Subject: Fuel tap for our road motorcycle

Hello,

We build a small road motorcycle whose carburettor is fed by gravity, and we need a hand-worked fuel tap with on, off and reserve. We expect to take 30,000 a year, spares included, and aim to pay no more than €6 each.

The tank's outlet is a spigot pointing straight down, threaded M16 x 1 right-hand for 10 mm and bored 10.2 to 11 mm. Its end face is 12 mm below the tank floor. The thread starts at a different angle on every tank, yet the lever must always face the rider. The hose has an 8 mm bore and comes up from below. People tug on it, so allow for 130 N.

Lever down must mean running, across shut, and up reserve. Riders wear gloves: it should need between 8 and 25 N at its end, stay where it is put, and survive 100 N against either end of its travel.

Reserve should keep back the last 20 to 35 mm of fuel above the tank floor. In both open positions we need 0.3 L/min with 200 mm of fuel head. Grit over 0.3 mm must stay out of the carburettor, and an owner with the tank off and one spanner should be able to clean the filter.

Inside the tank there is 80 mm of height above the floor. Below the spigot's end face there is 70 mm before the hose needs its bend. Measured from the spigot's axis, you have 30 mm toward the rider, 30 mm to either side, and 15 mm toward the engine. Please stay under 120 g, because the tank is thin sheet and shakes.

The tap lives in petrol, rain and road salt. Every one must hold air at 30 kPa without leaking, in all positions.

Regards,
Purchasing

**Design reasoning**

## What the brief fixes

Fuel head is small: 200 mm of petrol is about 1.5 kPa. The 30 kPa leak test therefore sets the sealing force. The other loads are 130 N along the hose and 100 N at the lever's end.

The running and reserve positions are half a turn apart, with shut between them. The tap must face the rider whatever the tank's thread does. There is no room for a sediment bowl: the tap reaches 59 mm below the spigot, and a 25 mm bowl would take it past the 70 mm allowed.

## Facing the rider on every tank

| Union | Result |
|---|---|
| Tap screwed straight to the spigot | Facing it forward can need up to one more turn, 1 mm of travel. A 1.5 mm fibre ring can't absorb that. |
| Swivelling nut behind a shoulder on the neck | The nut must slide on from below, where the 23 mm valve housing blocks it. It would need an extra retaining ring. |
| Nut with two opposite threads | The body is held still while the nut draws both sides together. **Chosen.** |

The neck is M16 x 1 left-hand. Each turn of the nut closes the gap by 2 mm. Delivered 4 turns on, the union closes in (14.5 − 4 − 1.5) / 2 = 4.5 turns. The neck is then 8.5 mm in, short of the other thread at 9 mm.

## Three positions half a turn apart

| Valve | Result |
|---|---|
| Metal taper plug | Each plug must be lapped to its body, which the €6 price doesn't favour, and petrol washes out its grease. |
| Rotor on a rubber disc, one outlet port | Running and reserve come out a quarter turn apart, against the brief. |
| Rotor on a rubber disc, two outlet ports | Running and reserve are half a turn apart. **Chosen.** |

Four 3.6 mm ports form a square on a 10.5 mm circle. The two toward the tank are main and reserve; the two toward the hose open into one outlet gallery. A curved groove in the rotor joins two neighbouring ports:

- lever down: main to outlet
- lever across: outlet to outlet, with both inlets covered
- lever up: reserve to outlet

The cover's opening is wide over one half only. The lever's root meets a step at each end, so the groove can never join the two inlets.

## Keeping 27 mm of fuel back

Main draws only through a standpipe, whose mouth is 40.5 mm above the neck. Less 1.5 mm of gasket and 12 mm of spigot, that is 27 mm above the tank floor. Reserve opens in the floor of the neck's chamber. The lowest filter windows start below the tank floor, so reserve can empty the tank.

The standpipe's bore is 3.2 mm and the reserve passage is 3.1 mm. At 200 mm head the ideal flow through 3.1 mm is 7.5 mm² × 1.98 m/s = 0.9 L/min. Bends and pipe friction take more than half; I estimate 0.35 L/min.

## Pressing the rubber without a stiff lever

The beads hold the rotor about 0.1 mm higher than drawn, so the wave washer behind it pushes with about 44 N/mm × 0.9 mm = 40 N. Test pressure on the 22 mm pocket pushes back with 380 mm² × 0.03 MPa = 11 N. Raised beads round the disc's holes concentrate the force. The groove lets petrol past the beads it crosses, so an O-ring squeezed 20% seals the pocket from outside.

Friction also holds the setting. I estimate 0.32 to 0.6 N·m, or 12 to 22 N at 27 mm. A ball detent would add pieces and cost, so there is none.

Rotor and lever are one casting, which saves a joint and its play. The price is that washer and cover must thread over the paddle, so its back slopes. Only the land behind the O-ring guides the rotor (21.92 mm in 22). The front land is 21.5 mm, so a finger tipping the lever doesn't wedge it.

With 100 N at the tip, bending where the paddle leaves its root is 100 × 19.5 / 31 mm³ = 63 MPa, against a yield strength of about 220 MPa for common die-cast zinc alloys.

## Casting metal: price against 120 g

| Body, lever, cover | Whole tap | Result |
|---|---|---|
| Brass | about 126 g | Over the limit |
| Aluminium die casting | about 57 g | Light, but cold-chamber casting is slower and harder on dies |
| Zinc die casting | 105 g | Fast hot-chamber cycle, with ports and collars cored to size. **Chosen.** |

## Pieces and how they are made

| Piece | Material | Process and what it asks |
|---|---|---|
| Body | Zinc | Die cast; pocket bored, neck threaded, passages drilled, chromated. Needs draft and stock on the seats. |
| Lever | Zinc | Die cast; rotor turned in one chucking, then tumbled and coated. Needs a cast ramp round the groove. |
| Cover | Zinc | Die cast, tumbled, chromated; no machining. Needs an even wall, with holes, stops and marks in the die. |
| Union nut | 11SMnPb30 steel | Sawn from hexagon bar, turned, plated. Needs a relief between the threads. |
| Hose barb | 11SMnPb30 steel | Turned from bar, plated. Needs a lead-in on the shank. |
| Standpipe | Brass C260 | Sawn from stock 4 x 0.4 mm tube, tumbled. |
| Filter tube | PA6 | Injection moulded round the mesh. Needs a tapered bore. |
| Seal disc | NBR | Compression moulded. Flash goes at the rim, away from the beads. |

Bought parts are the 17 x 21.7 x 0.25 mm wave washer, 19 x 1.5 mm O-ring, 10 x 14 x 1.5 mm fibre gasket, two 200 micron mesh ribbons and two M3 x 8 screws with locking patches.

## Holding the hose end and the filter

The barb's shank is a light press over its outer 4 mm only. Deeper in, the boss wall under the seal disc thins to 1.25 mm. Retaining compound over the whole shank carries the pull: π × 6.4 × 6.5 = 131 mm², at an assumed lasting 3 MPa, gives 390 N against 130 N.

The filter must come out by hand, so its foot and the neck share a 1.5° taper. Moulding scatter only changes how deep the foot seats.

## Order of assembly

1. Press the barb and then the standpipe into the body with retaining compound.
2. Lay the seal disc over its port collars.
3. On the bench, thread the washer and cover over the paddle, and roll on the O-ring.
4. Grease the rotor, ease it into the pocket and drive both screws.
5. Test for leaks, flow and lever force.
6. Push in the filter, drop the gasket over it and screw the nut 4 turns on by its left-hand end.

## Check against the brief

| Target | Verdict |
|---|---|
| Spigot M16 x 1, bore 10.2 to 11 | Thread met. The filter is 10.0 mm over its seams, but PA6 swells in damp and in petrol with ethanol, and 2% would fill the tightest bore: its swollen size must be worked out and tested, and the tube may have to be slimmer |
| Lever faces the rider | Met |
| 8 mm hose | Met; ridges 8.5 mm |
| 130 N hose pull | Bond 390 N by sum; its life in petrol and the hose's grip on the ridges to be tested |
| Down, across, up | Met |
| 8 to 25 N, stays put | Estimate 12 to 22 N, to be tested, but about 40 N at worst: not met with every disc |
| 100 N at the stops | Paddle 63 MPa; stop edges to be tested |
| Reserve 20 to 35 mm | Met, 27 mm |
| 0.3 L/min | Estimate 0.35; to be tested in both positions |
| Grit over 0.3 mm | Met, 0.2 mm mesh |
| Filter cleaned with one spanner | Pulling the foot out by hand, and holding the body by hand against the spanner, are to be tested |
| 80 mm inside the tank | Met, 72 mm |
| 70 mm below the spigot | Met, 59 mm |
| 30 mm to rider, 30 to sides, 15 to engine | Met: 24, 27 and 11 mm |
| Under 120 g | Met, 105 g |
| 30 kPa air | To be tested on every tap |
| Petrol, rain and salt | Plating, chromate and rubber to be tested |
| €6 | Not costed, and needs quotes at 30,000 a year before release; served by zinc casting, a one-piece lever and no detent |

Trade-offs I accept, except where I name a change:

- A disc that is thick, swollen and dry all at once could raise the lever force to about 40 N, over the limit. The wave washer must be softer, with more travel; its force has to be worked out and tested on such discs, and it may need a deeper pocket.
- The O-ring's squeeze adds to the lever force. The rotor's groove is 19.6 mm, for (1.5 − 1.2) / 1.5 = 20%, or about 13% at the thin end of the rubber's tolerances. A 19.4 mm groove would leave about 6% there, too little to keep petrol off a hot engine. I estimate that the tighter ring presses 32 N harder on the bore: 32 N × 11 mm × 0.1 to 0.3 = 0.04 to 0.11 N·m, or up to 4 N at the lever's end, which the forces above include.
- The stops sit only about 5 mm from the axis, so 100 N at the tip puts some 500 N on them, at first on a drafted edge.
- Shut has no click, and the cover carries marks instead of words.
- The paddle clears the screw heads by 1.0 mm, but only by about 0.2 mm when pressed in.
- The body is thick between its passages, which invites porosity. Bodies aren't impregnated, so the leak test must find the bad ones.
- From the delivered setting, the nut holds the spigot by 4.5 mm of thread, or (14.5 − 5 − 1.5) / 2 = 4 mm at worst, as it can turn once more on the neck before the spigot's thread catches. The neck then just reaches the nut's other thread, which its chamfered end clears. A 12.5 mm nut would hold by only 3 to 3.5 mm, too little on a shaking tank. The owner must refit the nut 4 turns on after cleaning, and the fitting instructions must say so.

The model that follows still has the stiff washer. That holds up its release, because the lever could exceed your 25 N.

design.py (build123d, millimetres) builds the pieces and their assembly, and ends with product, the parts list, where each made piece names the folder of its shop programs. Its other words: bodies: what moves as one, the first standing still; joins: how the copies of a body hold; joints: a tree, each at 0 in the pose drawn; holds_by: the pair that keeps a setting, or hand, or load; loose: taken away before the rest moves; flexible: thin and springy; stops: copies that meet at the end of a range; order: each copy with the way it comes from, and how far; show: about six seconds of the product at work; stands: false if it is held, hung or bolted down; mounted: what a wall, door or bench holds; comes_out: pulls right out; part_of: the larger machine; yearly: how many are made in a year; spec: the ratings, loads, sizes and flows of such a product.

FILE: design.py
"""Motorcycle fuel tap with ON, OFF and RESERVE, hung from the tank by a union nut."""
from math import cos, radians, sin, sqrt, tan

from build123d import *


# Tank union, M16 x 1: left-hand on the neck, right-hand on the tank's spigot, which is bored 10.2 to 11
THREAD_D, THREAD_PITCH = 16, 1
NECK_END, THREAD_L, THREAD_CHAMFER, NUT_ON = -27.5, 9.5, 0.7, 4  # the neck stays within the nut's relief as the union closes
NUT_AF, NUT_L, HEX_CHAMFER_ANGLE = 19, 14.5, 30
COLLAR_D, COLLAR_L, COLLAR_CHAMFER = 18.8, 4.5, 0.5
RELIEF_D, RELIEF_AT, RELIEF_W = 16.4, 6.5, 2.5  # parts the nut's two threads
GASKET_ID, GASKET_OD, GASKET_T = 10.2, 13.9, 1.5  # DIN 7603 A 10 x 14 ring that drops over the filter

# Body: the neck lies along X, the valve along Z, and the origin is where they cross
DRAFT, FLANGE_DRAFT, CAST_R = 1.5, 1, 0.4
OUTLET_END, OUTLET_EDGE_R = 14.5, 0.8
HOUSING_D, BACK_Z, BACK_EDGE_R, BLEND_R = 23, 5.7, 1.2, 2
RAMP_TOP, RAMP_FOOT, RAMP_R, GUSSET_START, GUSSET_END = -16.5, -14, 3, -18, -14
FLANGE_R, EAR_R, FLANGE_BACK, FLANGE_FACE = 13.5, 4, -5, -12
SCREW_SPAN, SCREW_D, SCREW_PITCH = 29, 3, 0.5
POCKET_D, POCKET_DEPTH, POCKET_LEAD = 22, 5.5, 0.6  # takes a stock wave washer for 22 mm bores
RECESS_D, FLOOR_Z = 19, -4.5  # seat of the seal disc
PORT_D, PORT_CIRCLE, PORT_END = 3.6, 10.5, 2.2  # four ports in a square
PORT_COLLAR_D, PORT_COLLAR_H = 5.2, 1.2  # key the seal disc
CHAMBER_D, CHAMBER_FLOOR, CHAMBER_TAPER = 10.1, -15, 1.5  # a self-holding taper: a smaller or larger filter foot grips a little deeper or sooner
SEAT_LEAD = 0.25  # at the mouths of the chamber and of the pressed seats
MAIN_D, MAIN_Y, RESERVE_D, RESERVE_Y, INLET_END = 3.4, 1.4, 3.1, -3.1, -2.5
PIPE_SEAT_D, PIPE_SEAT_L = 3.97, 6  # the standpipe is pressed down to the step, with retaining compound
GALLERY_D, GALLERY_END, BARB_SEAT_D, BARB_SEAT_L = 6.3, 2.5, 6.5, 7.5

# Valve stack; the lever's sizes along its axis count from the rotor's face
SEAL_D, SEAL_T, BEAD_H, BEAD_W = 18.2, 2.5, 0.2, 0.7
ROTOR_D, ROTOR_T, ROTOR_CHAMFER = 21.92, 4.2, 0.3
INNER_LAND_D = 21.5  # clear of the pocket: only the land behind the O-ring guides, so the rotor can't wedge
RING_ID, RING_CORD, RING_GROOVE_D, RING_GROOVE_W = 19, 1.5, 19.6, 2  # O-ring 19 x 1.5, squeezed 20%
CHANNEL_W, CHANNEL_DEPTH = 4, 3  # joins two neighbouring ports
LIP_DEPTH, LIP_DRAFT = 0.3, 65  # a ramp round the channel eases the seal's beads under the face
SPIGOT_D, SPIGOT_END, CROWN_ANGLE = 16.6, 4.5, 2  # centres the washer, and meets the cover before that is flat
HUB_D, HUB_END, CORE_D, CORE_DEPTH = 9, 9.2, 3.5, 6.5  # the core lightens the hub
WAVE_ID, WAVE_OD, WAVE_T, WAVE_FREE, WAVES = 17, 21.7, 0.25, 1.6, 3
LEVER_L, PADDLE_T, PADDLE_EDGE_R, PADDLE_TIP_R = 27, 5.5, 1, 2.5
PANEL_X, PANEL_L, PANEL_W, PANEL_DEPTH = 17, 13, 3.5, 0.3  # sunk in each flank of the paddle, its full shape
ARM_NEAR, ARM_FAR = 10.3, 17  # the arm passes over a screw's head
HEEL_X, HEEL_Z, CREST_X, CREST_R, ROOT_X, ROOT_R = -3.5, 7, 6, 8, 7.5, 1.5
POINTER_L, POINTER_Z, POINTER_T = 8, 8, 1.8  # opposite the paddle, just clear of the cover
LEVER_SET, LEVER_SWING = 15, 180
COVER_T, COVER_EDGE_R = 2.5, 0.5
OPENING_D, HUB_HOLE_D, SCREW_HOLE_D = 17, 9.8, 3.4
TICK_R, TICK_L, TICK_W, TICK_PITCH, TICK_DEPTH = 10.2, 2.4, 0.8, 1.8, 0.3
SCREW_L, HEAD_D, HEAD_H, HEAD_R, SLOT_W, SLOT_DEPTH = 8, 5.6, 1.8, 0.9, 0.8, 0.8  # ISO 1580 M3

# Barb for 8 mm fuel hose
BARB_L, BARB_D, BARB_ROOT_D, BARB_NOSE_D, BARB_COLLAR_D, BARB_COLLAR_L = 15.5, 8.5, 7.7, 7.3, 8.3, 0.5
RIDGES, RIDGE_PITCH, RIDGE_CREST, RIDGE_FLANK, RIDGE_R = 3, 4.9, 2.4, 0.8, 1.2
BARB_BORE, SHANK_L, SHANK_LEAD = 4.5, 7, 0.5
BAND_D, BAND_L = 6.52, 4  # a light press, 0.03 with its plating, in the thick end of the boss
PILOT_D = 6.4  # leaves a gap for fuel-proof anaerobic retaining compound, which seals and locks the barb

# Filter and standpipe
FILTER_L, FILTER_D, FILTER_TIP_D, FILTER_TIP_R, SEAM_W, SEAM_H = 91, 9.7, 9.4, 3.5, 0.5, 0.15
WINDOWS, WINDOW_PITCH, WINDOW_MIDDLE, WINDOW_L, WINDOW_W = 3, 26, 47.5, 23, 3  # on the tube's flanks, their full shape
FOOT_L, FOOT_GRIP, FOOT_LEAD = 6, 0.03, 0.2  # pushed into the chamber's taper until it grips; about 40 N pulls it out to be cleaned
FILTER_BORE, FILTER_DRAFT, FILTER_CAP = 8.3, 0.55, 1.3
MESH_L, MESH_W, MESH_T = 80, 5.5, 0.15  # a 200 micron weave that lets petrol through
PIPE_D, PIPE_WALL, PIPE_L = 4, 0.4, 59

ROTOR_FACE = FLOOR_Z - SEAL_T
RELIEF_END = RELIEF_AT + RELIEF_W
SCREWS = [(0, SCREW_SPAN / 2), (0, -SCREW_SPAN / 2)]
PORTS = [(PORT_CIRCLE / 2 * cos(radians(a)), PORT_CIRCLE / 2 * sin(radians(a))) for a in range(45, 360, 90)]
SIDES = [Rot(0, 0, 0), Rot(0, 0, 180)]
UP = (Align.CENTER, Align.CENTER, Align.MIN)


def lean(length, angle=DRAFT):
    return length * tan(radians(angle))


def near(corners, x, y):
    """The corner of a sketch that lies at x, y."""
    return corners.sort_by_distance((x, y, 0))[0]


def cone(d, length, angle=DRAFT):
    """A round boss or core along Z that narrows by its draft."""
    with BuildPart() as pin:
        Cone(d / 2, d / 2 - lean(length, angle), length, align=UP)
    return pin.part


def core_pin(d, length, angle=DRAFT, tip=CAST_R):
    """A blind cored hole along Z, with a rounded floor."""
    with BuildPart() as pin:
        add(cone(d, length, angle))
        fillet(pin.faces().sort_by(Axis.Z)[-1].edges(), tip)
    return pin.part


def drilling(d, depth):
    """A drilled hole along Z, with its 118 degree point."""
    with BuildPart() as hole:
        with BuildSketch(Plane.XZ):
            Polygon((0, 0), (d / 2, 0), (d / 2, depth), (0, depth + lean(d / 2, 31)), align=None)
        revolve(axis=Axis.Z)
    return hole.part


def lead_in(d):
    """The chamfer at the mouth of a seat along Z."""
    return cone(d + 2 * SEAT_LEAD, 2 * SEAT_LEAD, 45)


def diamond():
    """Outline of flange and cover: a round with two ears."""
    slope = (FLANGE_R - EAR_R) / (SCREW_SPAN / 2)
    x, y = FLANGE_R / sqrt(1 - slope**2), FLANGE_R / slope
    with BuildSketch() as outline:
        Polygon((x, 0), (0, y), (-x, 0), (0, -y), align=None)
        fillet([near(outline.vertices(), 0, side * y) for side in (1, -1)], EAR_R)
        fillet([near(outline.vertices(), side * x, 0) for side in (1, -1)], FLANGE_R)
    return outline.sketch


def body_outside():
    """Neck, barrel, valve housing and flange, solid."""
    r = THREAD_D / 2
    foot = r + lean(-FLANGE_BACK)
    with BuildPart() as body:
        # Barrel, straight-sided down to the flange
        with BuildSketch(Plane.YZ.offset(GUSSET_START)):
            with BuildLine():
                ThreePointArc((r, 0), (0, r), (-r, 0))
                Polyline((-r, 0), (-foot, FLANGE_BACK), (foot, FLANGE_BACK), (r, 0))
            make_face()
        extrude(amount=OUTLET_END - GUSSET_START)
        with BuildSketch(Plane.XZ):
            Polygon((GUSSET_START, 0), (GUSSET_START, FLANGE_BACK), (GUSSET_END, FLANGE_BACK), align=None)
        extrude(amount=THREAD_D, both=True, mode=Mode.SUBTRACT)
        # Round neck
        with BuildSketch(Plane.YZ.offset(NECK_END)), Locations(Rot(0, 0, -90)):
            Circle(r)
        extrude(amount=-NECK_END - POCKET_D / 2)
        # Valve housing
        with Locations((0, 0, FLANGE_BACK)):
            add(cone(HOUSING_D, THREAD_D, 2 * DRAFT))
        # Flat back, and the ramp that leads down to it
        with BuildSketch(Plane.XZ) as flat:
            Polygon((2 * RAMP_TOP - RAMP_FOOT, 2 * r - BACK_Z), (RAMP_FOOT, BACK_Z), (HOUSING_D, BACK_Z), (HOUSING_D, HOUSING_D), (RAMP_TOP, HOUSING_D), align=None)
            fillet(near(flat.vertices(), RAMP_FOOT, BACK_Z), RAMP_R)
        extrude(amount=THREAD_D, both=True, mode=Mode.SUBTRACT)
        # Blends between barrel and housing, and round the back
        fillet([e for e in body.edges() if e.geom_type in (GeomType.BSPLINE, GeomType.HYPERBOLA) and abs(e.center().X) < HOUSING_D / 2], BLEND_R)
        back = body.faces().filter_by(Plane.XY).sort_by(Axis.Z)[-1]
        fillet(back.edges().sort_by(Axis.X)[1:-1], BACK_EDGE_R)
        fillet(body.faces().sort_by(Axis.X)[-1].edges().sort_by(Axis.Z)[1:], OUTLET_EDGE_R)
        # Flange
        with BuildSketch(Plane.XY.offset(FLANGE_BACK).reverse()):
            add(diamond())
        extrude(amount=FLANGE_BACK - FLANGE_FACE, taper=FLANGE_DRAFT)
    return body.part


def valve_room():
    """The cored room behind the pocket: the seal's recess round four collars, and the ports."""
    with BuildPart() as room:
        with Locations((0, 0, FLANGE_FACE + POCKET_DEPTH)):
            add(core_pin(RECESS_D, FLOOR_Z - FLANGE_FACE - POCKET_DEPTH, 2 * DRAFT))
        with Locations(Plane.XY.offset(FLOOR_Z).reverse()), Locations(*PORTS):
            add(cone(PORT_COLLAR_D, PORT_COLLAR_H, 2 * DRAFT), mode=Mode.SUBTRACT)
        with Locations(Plane.XY.offset(FLOOR_Z - PORT_COLLAR_H)), Locations(*PORTS):
            add(core_pin(PORT_D, PORT_END - FLOOR_Z + PORT_COLLAR_H))
    return room.part


def make_body():
    with BuildPart() as body:
        add(body_outside())
        chamfer(body.faces().sort_by(Axis.X)[0].edges(), THREAD_CHAMFER)
        # Rotor pocket, with a lead-in for the O-ring
        with Locations((0, 0, FLANGE_FACE)):
            Cylinder(POCKET_D / 2, POCKET_DEPTH, align=UP, mode=Mode.SUBTRACT)
            add(cone(POCKET_D + 2 * lean(POCKET_LEAD, 30), POCKET_LEAD, 30), mode=Mode.SUBTRACT)
        add(valve_room(), mode=Mode.SUBTRACT)
        # Tapped holes in the ears
        with Locations(Plane.XY.offset(FLANGE_FACE)), Locations(*SCREWS):
            Cylinder(SCREW_D / 2, FLANGE_BACK - FLANGE_FACE, align=UP, mode=Mode.SUBTRACT)
        # Chamber in the neck
        with Locations(Plane.YZ.offset(NECK_END)):
            add(cone(CHAMBER_D, CHAMBER_FLOOR - NECK_END, CHAMBER_TAPER), mode=Mode.SUBTRACT)
            add(lead_in(CHAMBER_D), mode=Mode.SUBTRACT)
        # Main passage with the standpipe's seat, and reserve passage
        with Locations(Plane.YZ.offset(CHAMBER_FLOOR)):
            with Locations((MAIN_Y, 0)):
                add(drilling(MAIN_D, INLET_END - CHAMBER_FLOOR), mode=Mode.SUBTRACT)
                Cylinder(PIPE_SEAT_D / 2, PIPE_SEAT_L, align=UP, mode=Mode.SUBTRACT)
                add(lead_in(PIPE_SEAT_D), mode=Mode.SUBTRACT)
            with Locations((RESERVE_Y, 0)):
                add(drilling(RESERVE_D, INLET_END - CHAMBER_FLOOR), mode=Mode.SUBTRACT)
        # Outlet gallery, which opens both outlet ports, and the barb's seat
        with Locations(Plane.YZ.offset(OUTLET_END).reverse()):
            add(drilling(GALLERY_D, OUTLET_END - GALLERY_END), mode=Mode.SUBTRACT)
            Cylinder(BARB_SEAT_D / 2, BARB_SEAT_L, align=UP, mode=Mode.SUBTRACT)
            add(lead_in(BARB_SEAT_D), mode=Mode.SUBTRACT)
    return body.part


def lever_handle():
    """Spigot, hub, pointer and paddle; the paddle's back slopes so that washer and cover thread over it."""
    with BuildPart() as handle:
        with BuildSketch(Plane.XZ) as side:
            Polygon((HEEL_X, -ROTOR_T), (HEEL_X, -HEEL_Z), (CREST_X, -ARM_FAR), (LEVER_L, -ARM_FAR), (LEVER_L, -ARM_NEAR), (ROOT_X, -ARM_NEAR), (ROOT_X, -ROTOR_T), align=None)
            fillet(near(side.vertices(), CREST_X, -ARM_FAR), CREST_R)
            fillet([near(side.vertices(), ROOT_X, -ARM_NEAR), near(side.vertices(), HEEL_X, -HEEL_Z)], ROOT_R)
        extrude(amount=PADDLE_T / 2, both=True)
        fillet(handle.faces().sort_by(Axis.X)[-1].edges().filter_by(Axis.Z), PADDLE_TIP_R)
        fillet([e for f in handle.faces().filter_by(Axis.Y) for e in f.edges() if e.center().Z < -ROTOR_T - 0.1 and e.center().X < LEVER_L - PADDLE_T], PADDLE_EDGE_R)
        with BuildSketch(Plane.XZ.offset(PADDLE_T / 2)), Locations((PANEL_X, -(ARM_NEAR + ARM_FAR) / 2)):
            RectangleRounded(PANEL_L, PANEL_W, PANEL_W / 4)
        panel = extrude(amount=-PANEL_DEPTH, taper=20, mode=Mode.SUBTRACT)
        mirror(panel, about=Plane.XZ, mode=Mode.SUBTRACT)
        with BuildSketch(Plane.XY.offset(-POINTER_Z)) as pointer:
            Polygon((-POINTER_L, 0), (0, -HUB_D / 4), (0, HUB_D / 4), align=None)
            fillet(near(pointer.vertices(), -POINTER_L, 0), CAST_R)
        extrude(amount=-POINTER_T)
        with BuildSketch(Plane.XZ) as hub:
            Polygon((0, -ROTOR_T), (SPIGOT_D / 2, -ROTOR_T), (SPIGOT_D / 2, -SPIGOT_END), (HUB_D / 2, -SPIGOT_END - lean((SPIGOT_D - HUB_D) / 2, CROWN_ANGLE)),
                    (HUB_D / 2, -HUB_END), (0, -HUB_END - lean(HUB_D / 2, CROWN_ANGLE)), align=None)
            fillet(near(hub.vertices(), HUB_D / 2, -HUB_END), PADDLE_EDGE_R)
            fillet(near(hub.vertices(), HUB_D / 2, -SPIGOT_END), CAST_R)
        revolve(axis=Axis.Z)
    return handle.part


def rotor_hollows(stock=0):
    """The curved channel, a quarter turn from the paddle, and the hub's core; both run on through any stock on the face."""
    with BuildPart() as hollows:
        with BuildLine(mode=Mode.PRIVATE):
            middle = CenterArc((0, 0), PORT_CIRCLE / 2, -45, -90)
        with BuildSketch(Plane.XY.reverse()):
            SlotArc(middle, CHANNEL_W)
        extrude(amount=CHANNEL_DEPTH, taper=2 * DRAFT)
        fillet(hollows.faces().sort_by(Axis.Z)[0].edges(), CAST_R)
        with BuildSketch(Plane.XY.offset(stock).reverse()):
            SlotArc(middle, CHANNEL_W + 2 * lean(LIP_DEPTH + stock, LIP_DRAFT))
        extrude(amount=2 * LIP_DEPTH + stock, taper=LIP_DRAFT)
        with Locations(Plane.XY.offset(stock).reverse()):
            add(core_pin(CORE_D + 2 * lean(stock, 2 * DRAFT), CORE_DEPTH + stock, 2 * DRAFT))
    return hollows.part


def make_lever():
    with BuildPart() as lever:
        Cylinder(INNER_LAND_D / 2, ROTOR_T / 2, align=(Align.CENTER, Align.CENTER, Align.MAX))
        with Locations((0, 0, -ROTOR_T)):
            Cylinder(ROTOR_D / 2, ROTOR_T / 2, align=UP)
        chamfer(lever.faces().sort_by(Axis.Z)[-1].edges(), ROTOR_CHAMFER)
        with BuildSketch(Plane.XY.offset(-ROTOR_T / 2)):
            Circle(ROTOR_D)
            Circle(RING_GROOVE_D / 2, mode=Mode.SUBTRACT)
        extrude(amount=RING_GROOVE_W / 2, both=True, mode=Mode.SUBTRACT)
        add(lever_handle())
        add(rotor_hollows(), mode=Mode.SUBTRACT)
    return lever.part


def make_cover():
    with BuildPart() as cover:
        with BuildSketch():
            add(diamond())
        extrude(amount=COVER_T, taper=2 * DRAFT)
        fillet(cover.faces().sort_by(Axis.Z)[-1].edges(), COVER_EDGE_R)
        # The opening is wide over the paddle's swing; its two steps are the stops
        with BuildSketch(Plane.XY.offset(COVER_T)):
            Circle(OPENING_D / 2)
            with Locations((0, -PADDLE_T / 2)):
                Rectangle(OPENING_D, OPENING_D, align=(Align.CENTER, Align.MAX), mode=Mode.SUBTRACT)
            Circle(HUB_HOLE_D / 2)
            with Locations(*SCREWS):
                Circle(SCREW_HOLE_D / 2)
        extrude(amount=-COVER_T, taper=-2 * DRAFT, mode=Mode.SUBTRACT)
        # Marks for the pointer: one tick toward the tank for ON, a bar across for OFF, two ticks for RESERVE
        with BuildSketch(Plane.XY.offset(COVER_T)):
            with Locations((-TICK_R, 0), (0, -TICK_R), (TICK_R, TICK_PITCH / 2), (TICK_R, -TICK_PITCH / 2)):
                Rectangle(TICK_L, TICK_W)
        extrude(amount=-TICK_DEPTH, taper=20, mode=Mode.SUBTRACT)
    return cover.part


def make_seal_disc():
    with BuildPart() as disc:
        with BuildSketch():
            Circle(SEAL_D / 2)
            with Locations(*PORTS):
                Circle(PORT_COLLAR_D / 2, mode=Mode.SUBTRACT)
        extrude(amount=SEAL_T / 2, both=True)
        # A sealing bead round each hole, alike on both faces
        with BuildSketch(Plane.XZ, mode=Mode.PRIVATE) as bead:
            with Locations(((PORT_COLLAR_D + BEAD_W) / 2, 0)):
                RectangleRounded(BEAD_W, SEAL_T + 2 * BEAD_H, BEAD_H)
        ring = revolve(bead.sketch, Axis.Z, mode=Mode.PRIVATE)
        with Locations(*PORTS):
            add(ring)
    return disc.part


def make_nut():
    corner = NUT_AF / sqrt(3)
    drop = lean(corner - COLLAR_D / 2, HEX_CHAMFER_ANGLE)
    hex_l = NUT_L - COLLAR_L
    with BuildPart() as nut:
        with BuildSketch():
            RegularPolygon(NUT_AF / 2, 6, major_radius=False)
        extrude(amount=NUT_L)
        with BuildSketch(Plane.XZ):
            Polygon((THREAD_D / 2, 0), (COLLAR_D / 2, 0), (corner, drop), (corner + 1, hex_l / 2), (corner, hex_l - drop), (COLLAR_D / 2, hex_l),
                    (COLLAR_D / 2, NUT_L - COLLAR_CHAMFER), (COLLAR_D / 2 - COLLAR_CHAMFER, NUT_L), (THREAD_D / 2, NUT_L), align=None)
        revolve(axis=Axis.Z, mode=Mode.INTERSECT)
        with Locations((0, 0, RELIEF_AT)):
            Cylinder(RELIEF_D / 2, RELIEF_W, align=UP, mode=Mode.SUBTRACT)
    return nut.part


def barb_outline():
    """Half the barb's section: x is the radius, y runs from the shoulder to the tip."""
    root, crest = BARB_ROOT_D / 2, BARB_D / 2
    shank = [(PILOT_D / 2 - lean(SHANK_LEAD, 15), -SHANK_L), (PILOT_D / 2, SHANK_LEAD - SHANK_L), (PILOT_D / 2, -BAND_L - SHANK_LEAD), (BAND_D / 2, -BAND_L), (BAND_D / 2, 0)]
    collar = [(BARB_COLLAR_D / 2, 0), (BARB_COLLAR_D / 2, BARB_COLLAR_L), (root, 2 * BARB_COLLAR_L)]
    ridge = [(root, -RIDGE_CREST - 2 * RIDGE_FLANK), (crest, -RIDGE_CREST - RIDGE_FLANK), (crest, -RIDGE_FLANK), (root, 0)]
    ridges = [(r, BARB_L + z - k * RIDGE_PITCH) for k in reversed(range(RIDGES)) for r, z in ridge][:-1]
    with BuildSketch() as outline:
        Polygon((BARB_BORE / 2, -SHANK_L), *shank, *collar, *ridges, (BARB_NOSE_D / 2, BARB_L), (BARB_BORE / 2, BARB_L), align=None)
        fillet([near(outline.vertices(), *corner) for corner in ridges], RIDGE_R)
    return outline.sketch


def make_barb():
    with BuildPart() as barb:
        with BuildSketch(Plane.XZ):
            add(barb_outline())
        revolve(axis=Axis.Z)
    return barb.part


def filter_core():
    """The tapered room inside the filter."""
    return core_pin(FILTER_BORE, FILTER_L - FILTER_CAP, FILTER_DRAFT, FILTER_TIP_R - FILTER_CAP)

def make_mesh():
    """A flat ribbon behind one row of windows, curved as it lies on the mould's core."""
    start = WINDOW_MIDDLE - MESH_L / 2
    bore = FILTER_BORE - 2 * lean(start, FILTER_DRAFT)
    with BuildPart() as mesh:
        with Locations((0, 0, start)):
            add(cone(bore + 2 * MESH_T, MESH_L, FILTER_DRAFT))
            add(cone(bore, MESH_L, FILTER_DRAFT), mode=Mode.SUBTRACT)
        with Locations(Rot(0, 0, 90)):
            Box(FILTER_D, MESH_W, FILTER_L, align=(Align.MIN, Align.CENTER, Align.MIN), mode=Mode.INTERSECT)
    return mesh.part

def filter_outside():
    """The tube with its tapered foot, round tip and seam, solid."""
    top = (CHAMBER_D + FOOT_GRIP) / 2
    nose = top - lean(FOOT_L, CHAMBER_TAPER)
    with BuildPart() as tube:
        with BuildSketch(Plane.XZ) as side:
            Polygon((0, 0), (nose, 0), (top, FOOT_L), (FILTER_D / 2, FOOT_L + FOOT_LEAD), (FILTER_TIP_D / 2, FILTER_L), (0, FILTER_L), align=None)
            chamfer(near(side.vertices(), nose, 0), FOOT_LEAD)
            fillet(near(side.vertices(), FILTER_TIP_D / 2, FILTER_L), FILTER_TIP_R)
        revolve(axis=Axis.Z)
        # Seam along the parting
        with BuildSketch(Plane.XZ) as seam:
            foot, tip = FILTER_D / 2 + SEAM_H, FILTER_TIP_D / 2 + SEAM_H
            Polygon((-foot, FOOT_L), (foot, FOOT_L), (tip, FILTER_L + SEAM_H), (-tip, FILTER_L + SEAM_H), align=None)
            fillet(seam.vertices().group_by(Axis.Y)[-1], FILTER_TIP_R + SEAM_H)
        extrude(amount=SEAM_W / 2, both=True, taper=40)
    return tube.part


def filter_windows():
    """Three narrow windows in a row on each side."""
    with BuildPart() as windows:
        with BuildSketch(Plane.XZ.offset(FILTER_BORE / 4)):
            with Locations((0, WINDOW_MIDDLE)), GridLocations(0, WINDOW_PITCH, 1, WINDOWS):
                RectangleRounded(WINDOW_W, WINDOW_L, WINDOW_W / 4)
        extrude(amount=FILTER_D / 2, taper=-DRAFT)
        mirror(about=Plane.XZ)
    return windows.part


def make_filter():
    with BuildPart() as tube:
        add(filter_outside())
        add([filter_core(), *(side * make_mesh() for side in SIDES)], mode=Mode.SUBTRACT)
        add(filter_windows(), mode=Mode.SUBTRACT)
    return tube.part


def make_standpipe():
    with BuildPart() as pipe:
        with BuildSketch():
            Circle(PIPE_D / 2)
            Circle(PIPE_D / 2 - PIPE_WALL, mode=Mode.SUBTRACT)
        extrude(amount=PIPE_L)
    return pipe.part


def make_gasket():
    """Squeezed between the neck's end and the tank's spigot when the union is drawn tight."""
    with BuildPart() as gasket:
        with BuildSketch():
            Circle(GASKET_OD / 2)
            Circle(GASKET_ID / 2, mode=Mode.SUBTRACT)
        extrude(amount=GASKET_T)
    return gasket.part


def make_o_ring():
    with BuildPart() as ring:
        Torus((RING_ID + RING_CORD) / 2, RING_CORD / 2)
    return ring.part


def make_wave_washer():
    """At its free height, 0.8 more than the room between rotor and cover: at 44 N/mm it presses with 35 N."""
    wave = (WAVE_FREE - WAVE_T) / 2
    rims = [Edge.make_spline([(d / 2 * cos(radians(a)), d / 2 * sin(radians(a)), wave * cos(radians(WAVES * a)) - WAVE_T / 2) for a in range(0, 360, 10)], periodic=True)
            for d in (WAVE_ID, WAVE_OD)]
    with BuildPart() as washer:
        add(Solid.extrude(Face.make_surface_from_curves(*rims), (0, 0, WAVE_T)))
    return washer.part


def make_screw():
    with BuildPart() as screw:
        Cylinder(HEAD_D / 2, HEAD_H, align=UP)
        fillet(screw.edges().filter_by(GeomType.CIRCLE).sort_by(Axis.Z)[-1], HEAD_R)
        with Locations((0, 0, HEAD_H)):
            Box(2 * HEAD_D, SLOT_W, 2 * SLOT_DEPTH, mode=Mode.SUBTRACT)
        Cylinder(SCREW_D / 2, SCREW_L, align=(Align.CENTER, Align.CENTER, Align.MAX))
        chamfer(screw.faces().sort_by(Axis.Z)[0].edges(), SCREW_PITCH / 2)
    return screw.part


AXIS_Z = ARM_FAR - ROTOR_FACE
FACE_Z = AXIS_Z + ROTOR_FACE
SHOULDER_Z = FACE_Z - ROTOR_T
COVER_Z = AXIS_Z + FLANGE_FACE
PIPE_FOOT = CHAMBER_FLOOR + PIPE_SEAT_L
TO_TANK, TO_HOSE, FLIP, SET = Rot(0, -90, 0), Rot(0, 90, 0), Rot(180, 0, 0), Rot(0, 0, -LEVER_SET)

if __name__ == "__main__":
    screw, mesh = make_screw(), make_mesh()
    assembly = Compound(children=[
        Pos(0, 0, AXIS_Z) * make_body(),  # Body-1
        Pos(OUTLET_END, 0, AXIS_Z) * TO_HOSE * make_barb(),  # Hose barb-1
        Pos(PIPE_FOOT, MAIN_Y, AXIS_Z) * TO_TANK * make_standpipe(),  # Standpipe-1
        Pos(NECK_END + FOOT_L, 0, AXIS_Z) * TO_TANK * make_filter(),  # Filter tube-1
        *[Pos(NECK_END + FOOT_L, 0, AXIS_Z) * TO_TANK * side * mesh for side in SIDES],  # Filter mesh
        Pos(NECK_END, 0, AXIS_Z) * TO_TANK * make_gasket(),  # Tank gasket-1
        Pos(NECK_END + NUT_ON, 0, AXIS_Z) * TO_TANK * make_nut(),  # Union nut-1
        Pos(0, 0, FACE_Z + SEAL_T / 2) * make_seal_disc(),  # Seal disc-1
        Pos(0, 0, FACE_Z) * SET * make_lever(),  # Lever-1
        Pos(0, 0, FACE_Z - ROTOR_T / 2) * make_o_ring(),  # O-ring-1
        Pos(0, 0, (SHOULDER_Z + COVER_Z) / 2) * make_wave_washer(),  # Wave washer-1
        Pos(0, 0, COVER_Z) * FLIP * make_cover(),  # Cover-1
        *[Pos(x, y, COVER_Z - COVER_T) * FLIP * screw for x, y in SCREWS],  # Cover screw
    ])

ALONG = [cos(radians(LEVER_SET)), -sin(radians(LEVER_SET)), 0]
NUT_SPARE = RELIEF_END - NUT_ON
ON, OFF, RESERVE = -LEVER_SET, LEVER_SWING / 2 - LEVER_SET, LEVER_SWING - LEVER_SET


def over_paddle(copy, z):
    """A ring is threaded along the paddle on edge, then laid down on the rotor."""
    pivot = [POCKET_D / 2 * ALONG[0], POCKET_D / 2 * ALONG[1], z]
    return {"put": [copy], "turn": {"at": pivot, "axis": [ALONG[1], -ALONG[0], 0], "angle": 70}, "from": ALONG, "travel": LEVER_L}


product = {
    "name": "Motorcycle fuel tap",
    "yearly": 30000,
    "part_of": "motorcycle",
    "stands": False,
    "mounted": ["Body-1"],  # the tank holds the nut, and the nut draws the body against the gasket
    "pieces": {
        # The neck's thread and the nut's first thread are cut left-hand; the lists give no hand
        "Body": {"folder": "body", "material": "zinc", "finish": "#5c5955 zinc",
                 "threads": [{"male": True, "d": THREAD_D, "pitch": THREAD_PITCH, "from": [NECK_END, 0, 0], "to": [NECK_END + THREAD_L, 0, 0]}]},
        "Lever": {"folder": "lever", "material": "zinc", "finish": "#5c5955 zinc"},
        "Cover": {"folder": "cover", "material": "zinc", "finish": "#5c5955 zinc"},
        "Union nut": {"folder": "union_nut", "material": "free-cutting steel 11SMnPb30", "finish": "#504e4c zinc steel",
                      "threads": [{"male": False, "d": THREAD_D, "pitch": THREAD_PITCH, "from": [0, 0, start], "to": [0, 0, end]} for start, end in ((0, RELIEF_AT), (RELIEF_END, NUT_L))]},
        "Hose barb": {"folder": "hose_barb", "material": "free-cutting steel 11SMnPb30", "finish": "zinc steel"},
        "Standpipe": {"folder": "standpipe", "material": "brass C260", "finish": "brass"},
        "Filter tube": {"folder": "filter_tube", "material": "PA6", "finish": "#e8cd96 plastic"},
        "Seal disc": {"folder": "seal_disc", "material": "rubber NBR", "finish": "black rubber"},
        "Wave washer": {"bought": "wave spring washer for a 22 mm bore, 17 x 21.7 x 0.25, 3 waves, pre-set, free height 1.6, 35 N at 0.8", "material": "stainless spring steel 17-7PH",
                        "finish": "stainless steel", "grams": 0.3, "flexible": True},
        "Filter mesh": {"bought": "woven nylon filter ribbon, 200 micron, 6 x 80", "material": "PA6", "finish": "#e0c48c plastic", "grams": 0.03},
        "Tank gasket": {"bought": "fibre sealing ring DIN 7603 A 10 x 14 x 1.5", "material": "vulcanised fibre", "finish": "#8a3b2a plastic", "grams": 0.15},
        "O-ring": {"bought": f"ORING {RING_ID}x{RING_CORD}", "material": "rubber NBR"},
        "Cover screw": {"bought": "slotted pan head screw ISO 1580 M3x8, black zinc plated, with locking patch DIN 267-28", "material": "steel", "finish": "blackened steel", "grams": 0.7,
                        "threads": [{"male": True, "d": SCREW_D, "pitch": SCREW_PITCH, "from": [0, 0, 0], "to": [0, 0, -SCREW_L]}]},
    },
    "bodies": {"body": ["Body-1"], "lever": ["Lever-1", "O-ring-1"], "nut": ["Union nut-1"], "gasket": ["Tank gasket-1"]},
    "joins": [["Hose barb-1", "Body-1", "press"], ["Hose barb-1", "Body-1", "glue"], ["Standpipe-1", "Body-1", "press"], ["Standpipe-1", "Body-1", "glue"],
              ["Filter tube-1", "Body-1", "press"], ["Filter tube-1", "Filter mesh-1", "overmould"], ["Filter tube-1", "Filter mesh-2", "overmould"]],
    "joints": [
        {"name": "lever", "type": "hinge", "on": "body", "moves": "lever", "at": [0, 0, FACE_Z], "axis": [0, 0, -1], "range": [ON, RESERVE], "holds_by": ["Seal disc-1", "Lever-1"]},
        # Off the tank, the nut runs on until the neck meets its other thread; on the tank, the gasket stops it sooner
        {"name": "union", "type": "screw", "on": "body", "moves": "nut", "at": [NECK_END, 0, AXIS_Z], "axis": [1, 0, 0], "pitch": -THREAD_PITCH, "range": [-360 * NUT_SPARE / THREAD_PITCH, 360 * NUT_ON / THREAD_PITCH], "comes_out": True},
        # Off the tank, the gasket only lies on the neck's end, and is renewed over the filter's tip
        {"name": "gasket", "type": "slide", "on": "body", "moves": "gasket", "at": [NECK_END, 0, AXIS_Z], "axis": [-1, 0, 0], "range": [0, FILTER_L], "loose": True},
    ],
    "stops": [{"joint": "lever", "at": end, "between": ["Lever-1", "Cover-1"]} for end in (ON, RESERVE)],
    "order": [
        {"put": ["Body-1"]},
        {"put": ["Hose barb-1"], "from": [1, 0, 0], "travel": 10},
        {"put": ["Standpipe-1"], "from": [-1, 0, 0], "travel": 25},
        {"put": ["Seal disc-1"], "from": [0, 0, -1], "travel": 12},
        {"group": "valve", "steps": [{"put": ["Lever-1"]}, over_paddle("Wave washer-1", SHOULDER_Z), over_paddle("Cover-1", COVER_Z),
                                     {"put": ["O-ring-1"], "from": [0, 0, 1], "travel": 6}]},
        {"put": ["@valve"], "from": [0, 0, -1], "travel": 10},
        {"put": ["Cover screw-1", "Cover screw-2"], "from": [0, 0, -1], "travel": 12},
        {"group": "filter", "steps": [{"put": ["Filter mesh-1", "Filter mesh-2"]}, {"put": ["Filter tube-1"], "from": [-1, 0, 0], "travel": FILTER_L}]},
        {"put": ["@filter"], "from": [-1, 0, 0], "travel": 50},
        {"put": ["Tank gasket-1"], "from": [-1, 0, 0], "travel": FILTER_L},
        {"put": ["Union nut-1"], "from": [-1, 0, 0], "travel": FILTER_L + NUT_ON},
    ],
    "show": [{"move": {"union": -360}, "seconds": 1.2}, {"move": {"lever": OFF}, "seconds": 1}, {"move": {"lever": RESERVE}, "seconds": 1.2},
             {"move": {"lever": ON}, "seconds": 1.8}, {"move": {"lever": 0, "union": 0}, "seconds": 1}],
    "spec": {
        "size": [143, 37, 35], "grams": 105,
        "mates": [["Union nut-1", "M16x1"]],
        "loads": [{"joint": "lever", "newtons": 100}, {"on": "Hose barb-1", "newtons": 130, "way": [1, 0, 0]}, {"in": "Body-1", "bar": 0.3}],
        "flows": [{"of": "petrol", "bar": 0.3, "in": inlet, "out": [OUTLET_END + BARB_L - 1, 0, AXIS_Z], "open": {"lever": at}, "shut": {"lever": OFF}, "bore": 3}
                  for inlet, at in (([PIPE_FOOT - PIPE_L + 1, MAIN_Y, AXIS_Z], ON), ([CHAMBER_FLOOR - 2, RESERVE_Y, AXIS_Z], RESERVE))],
    },
}
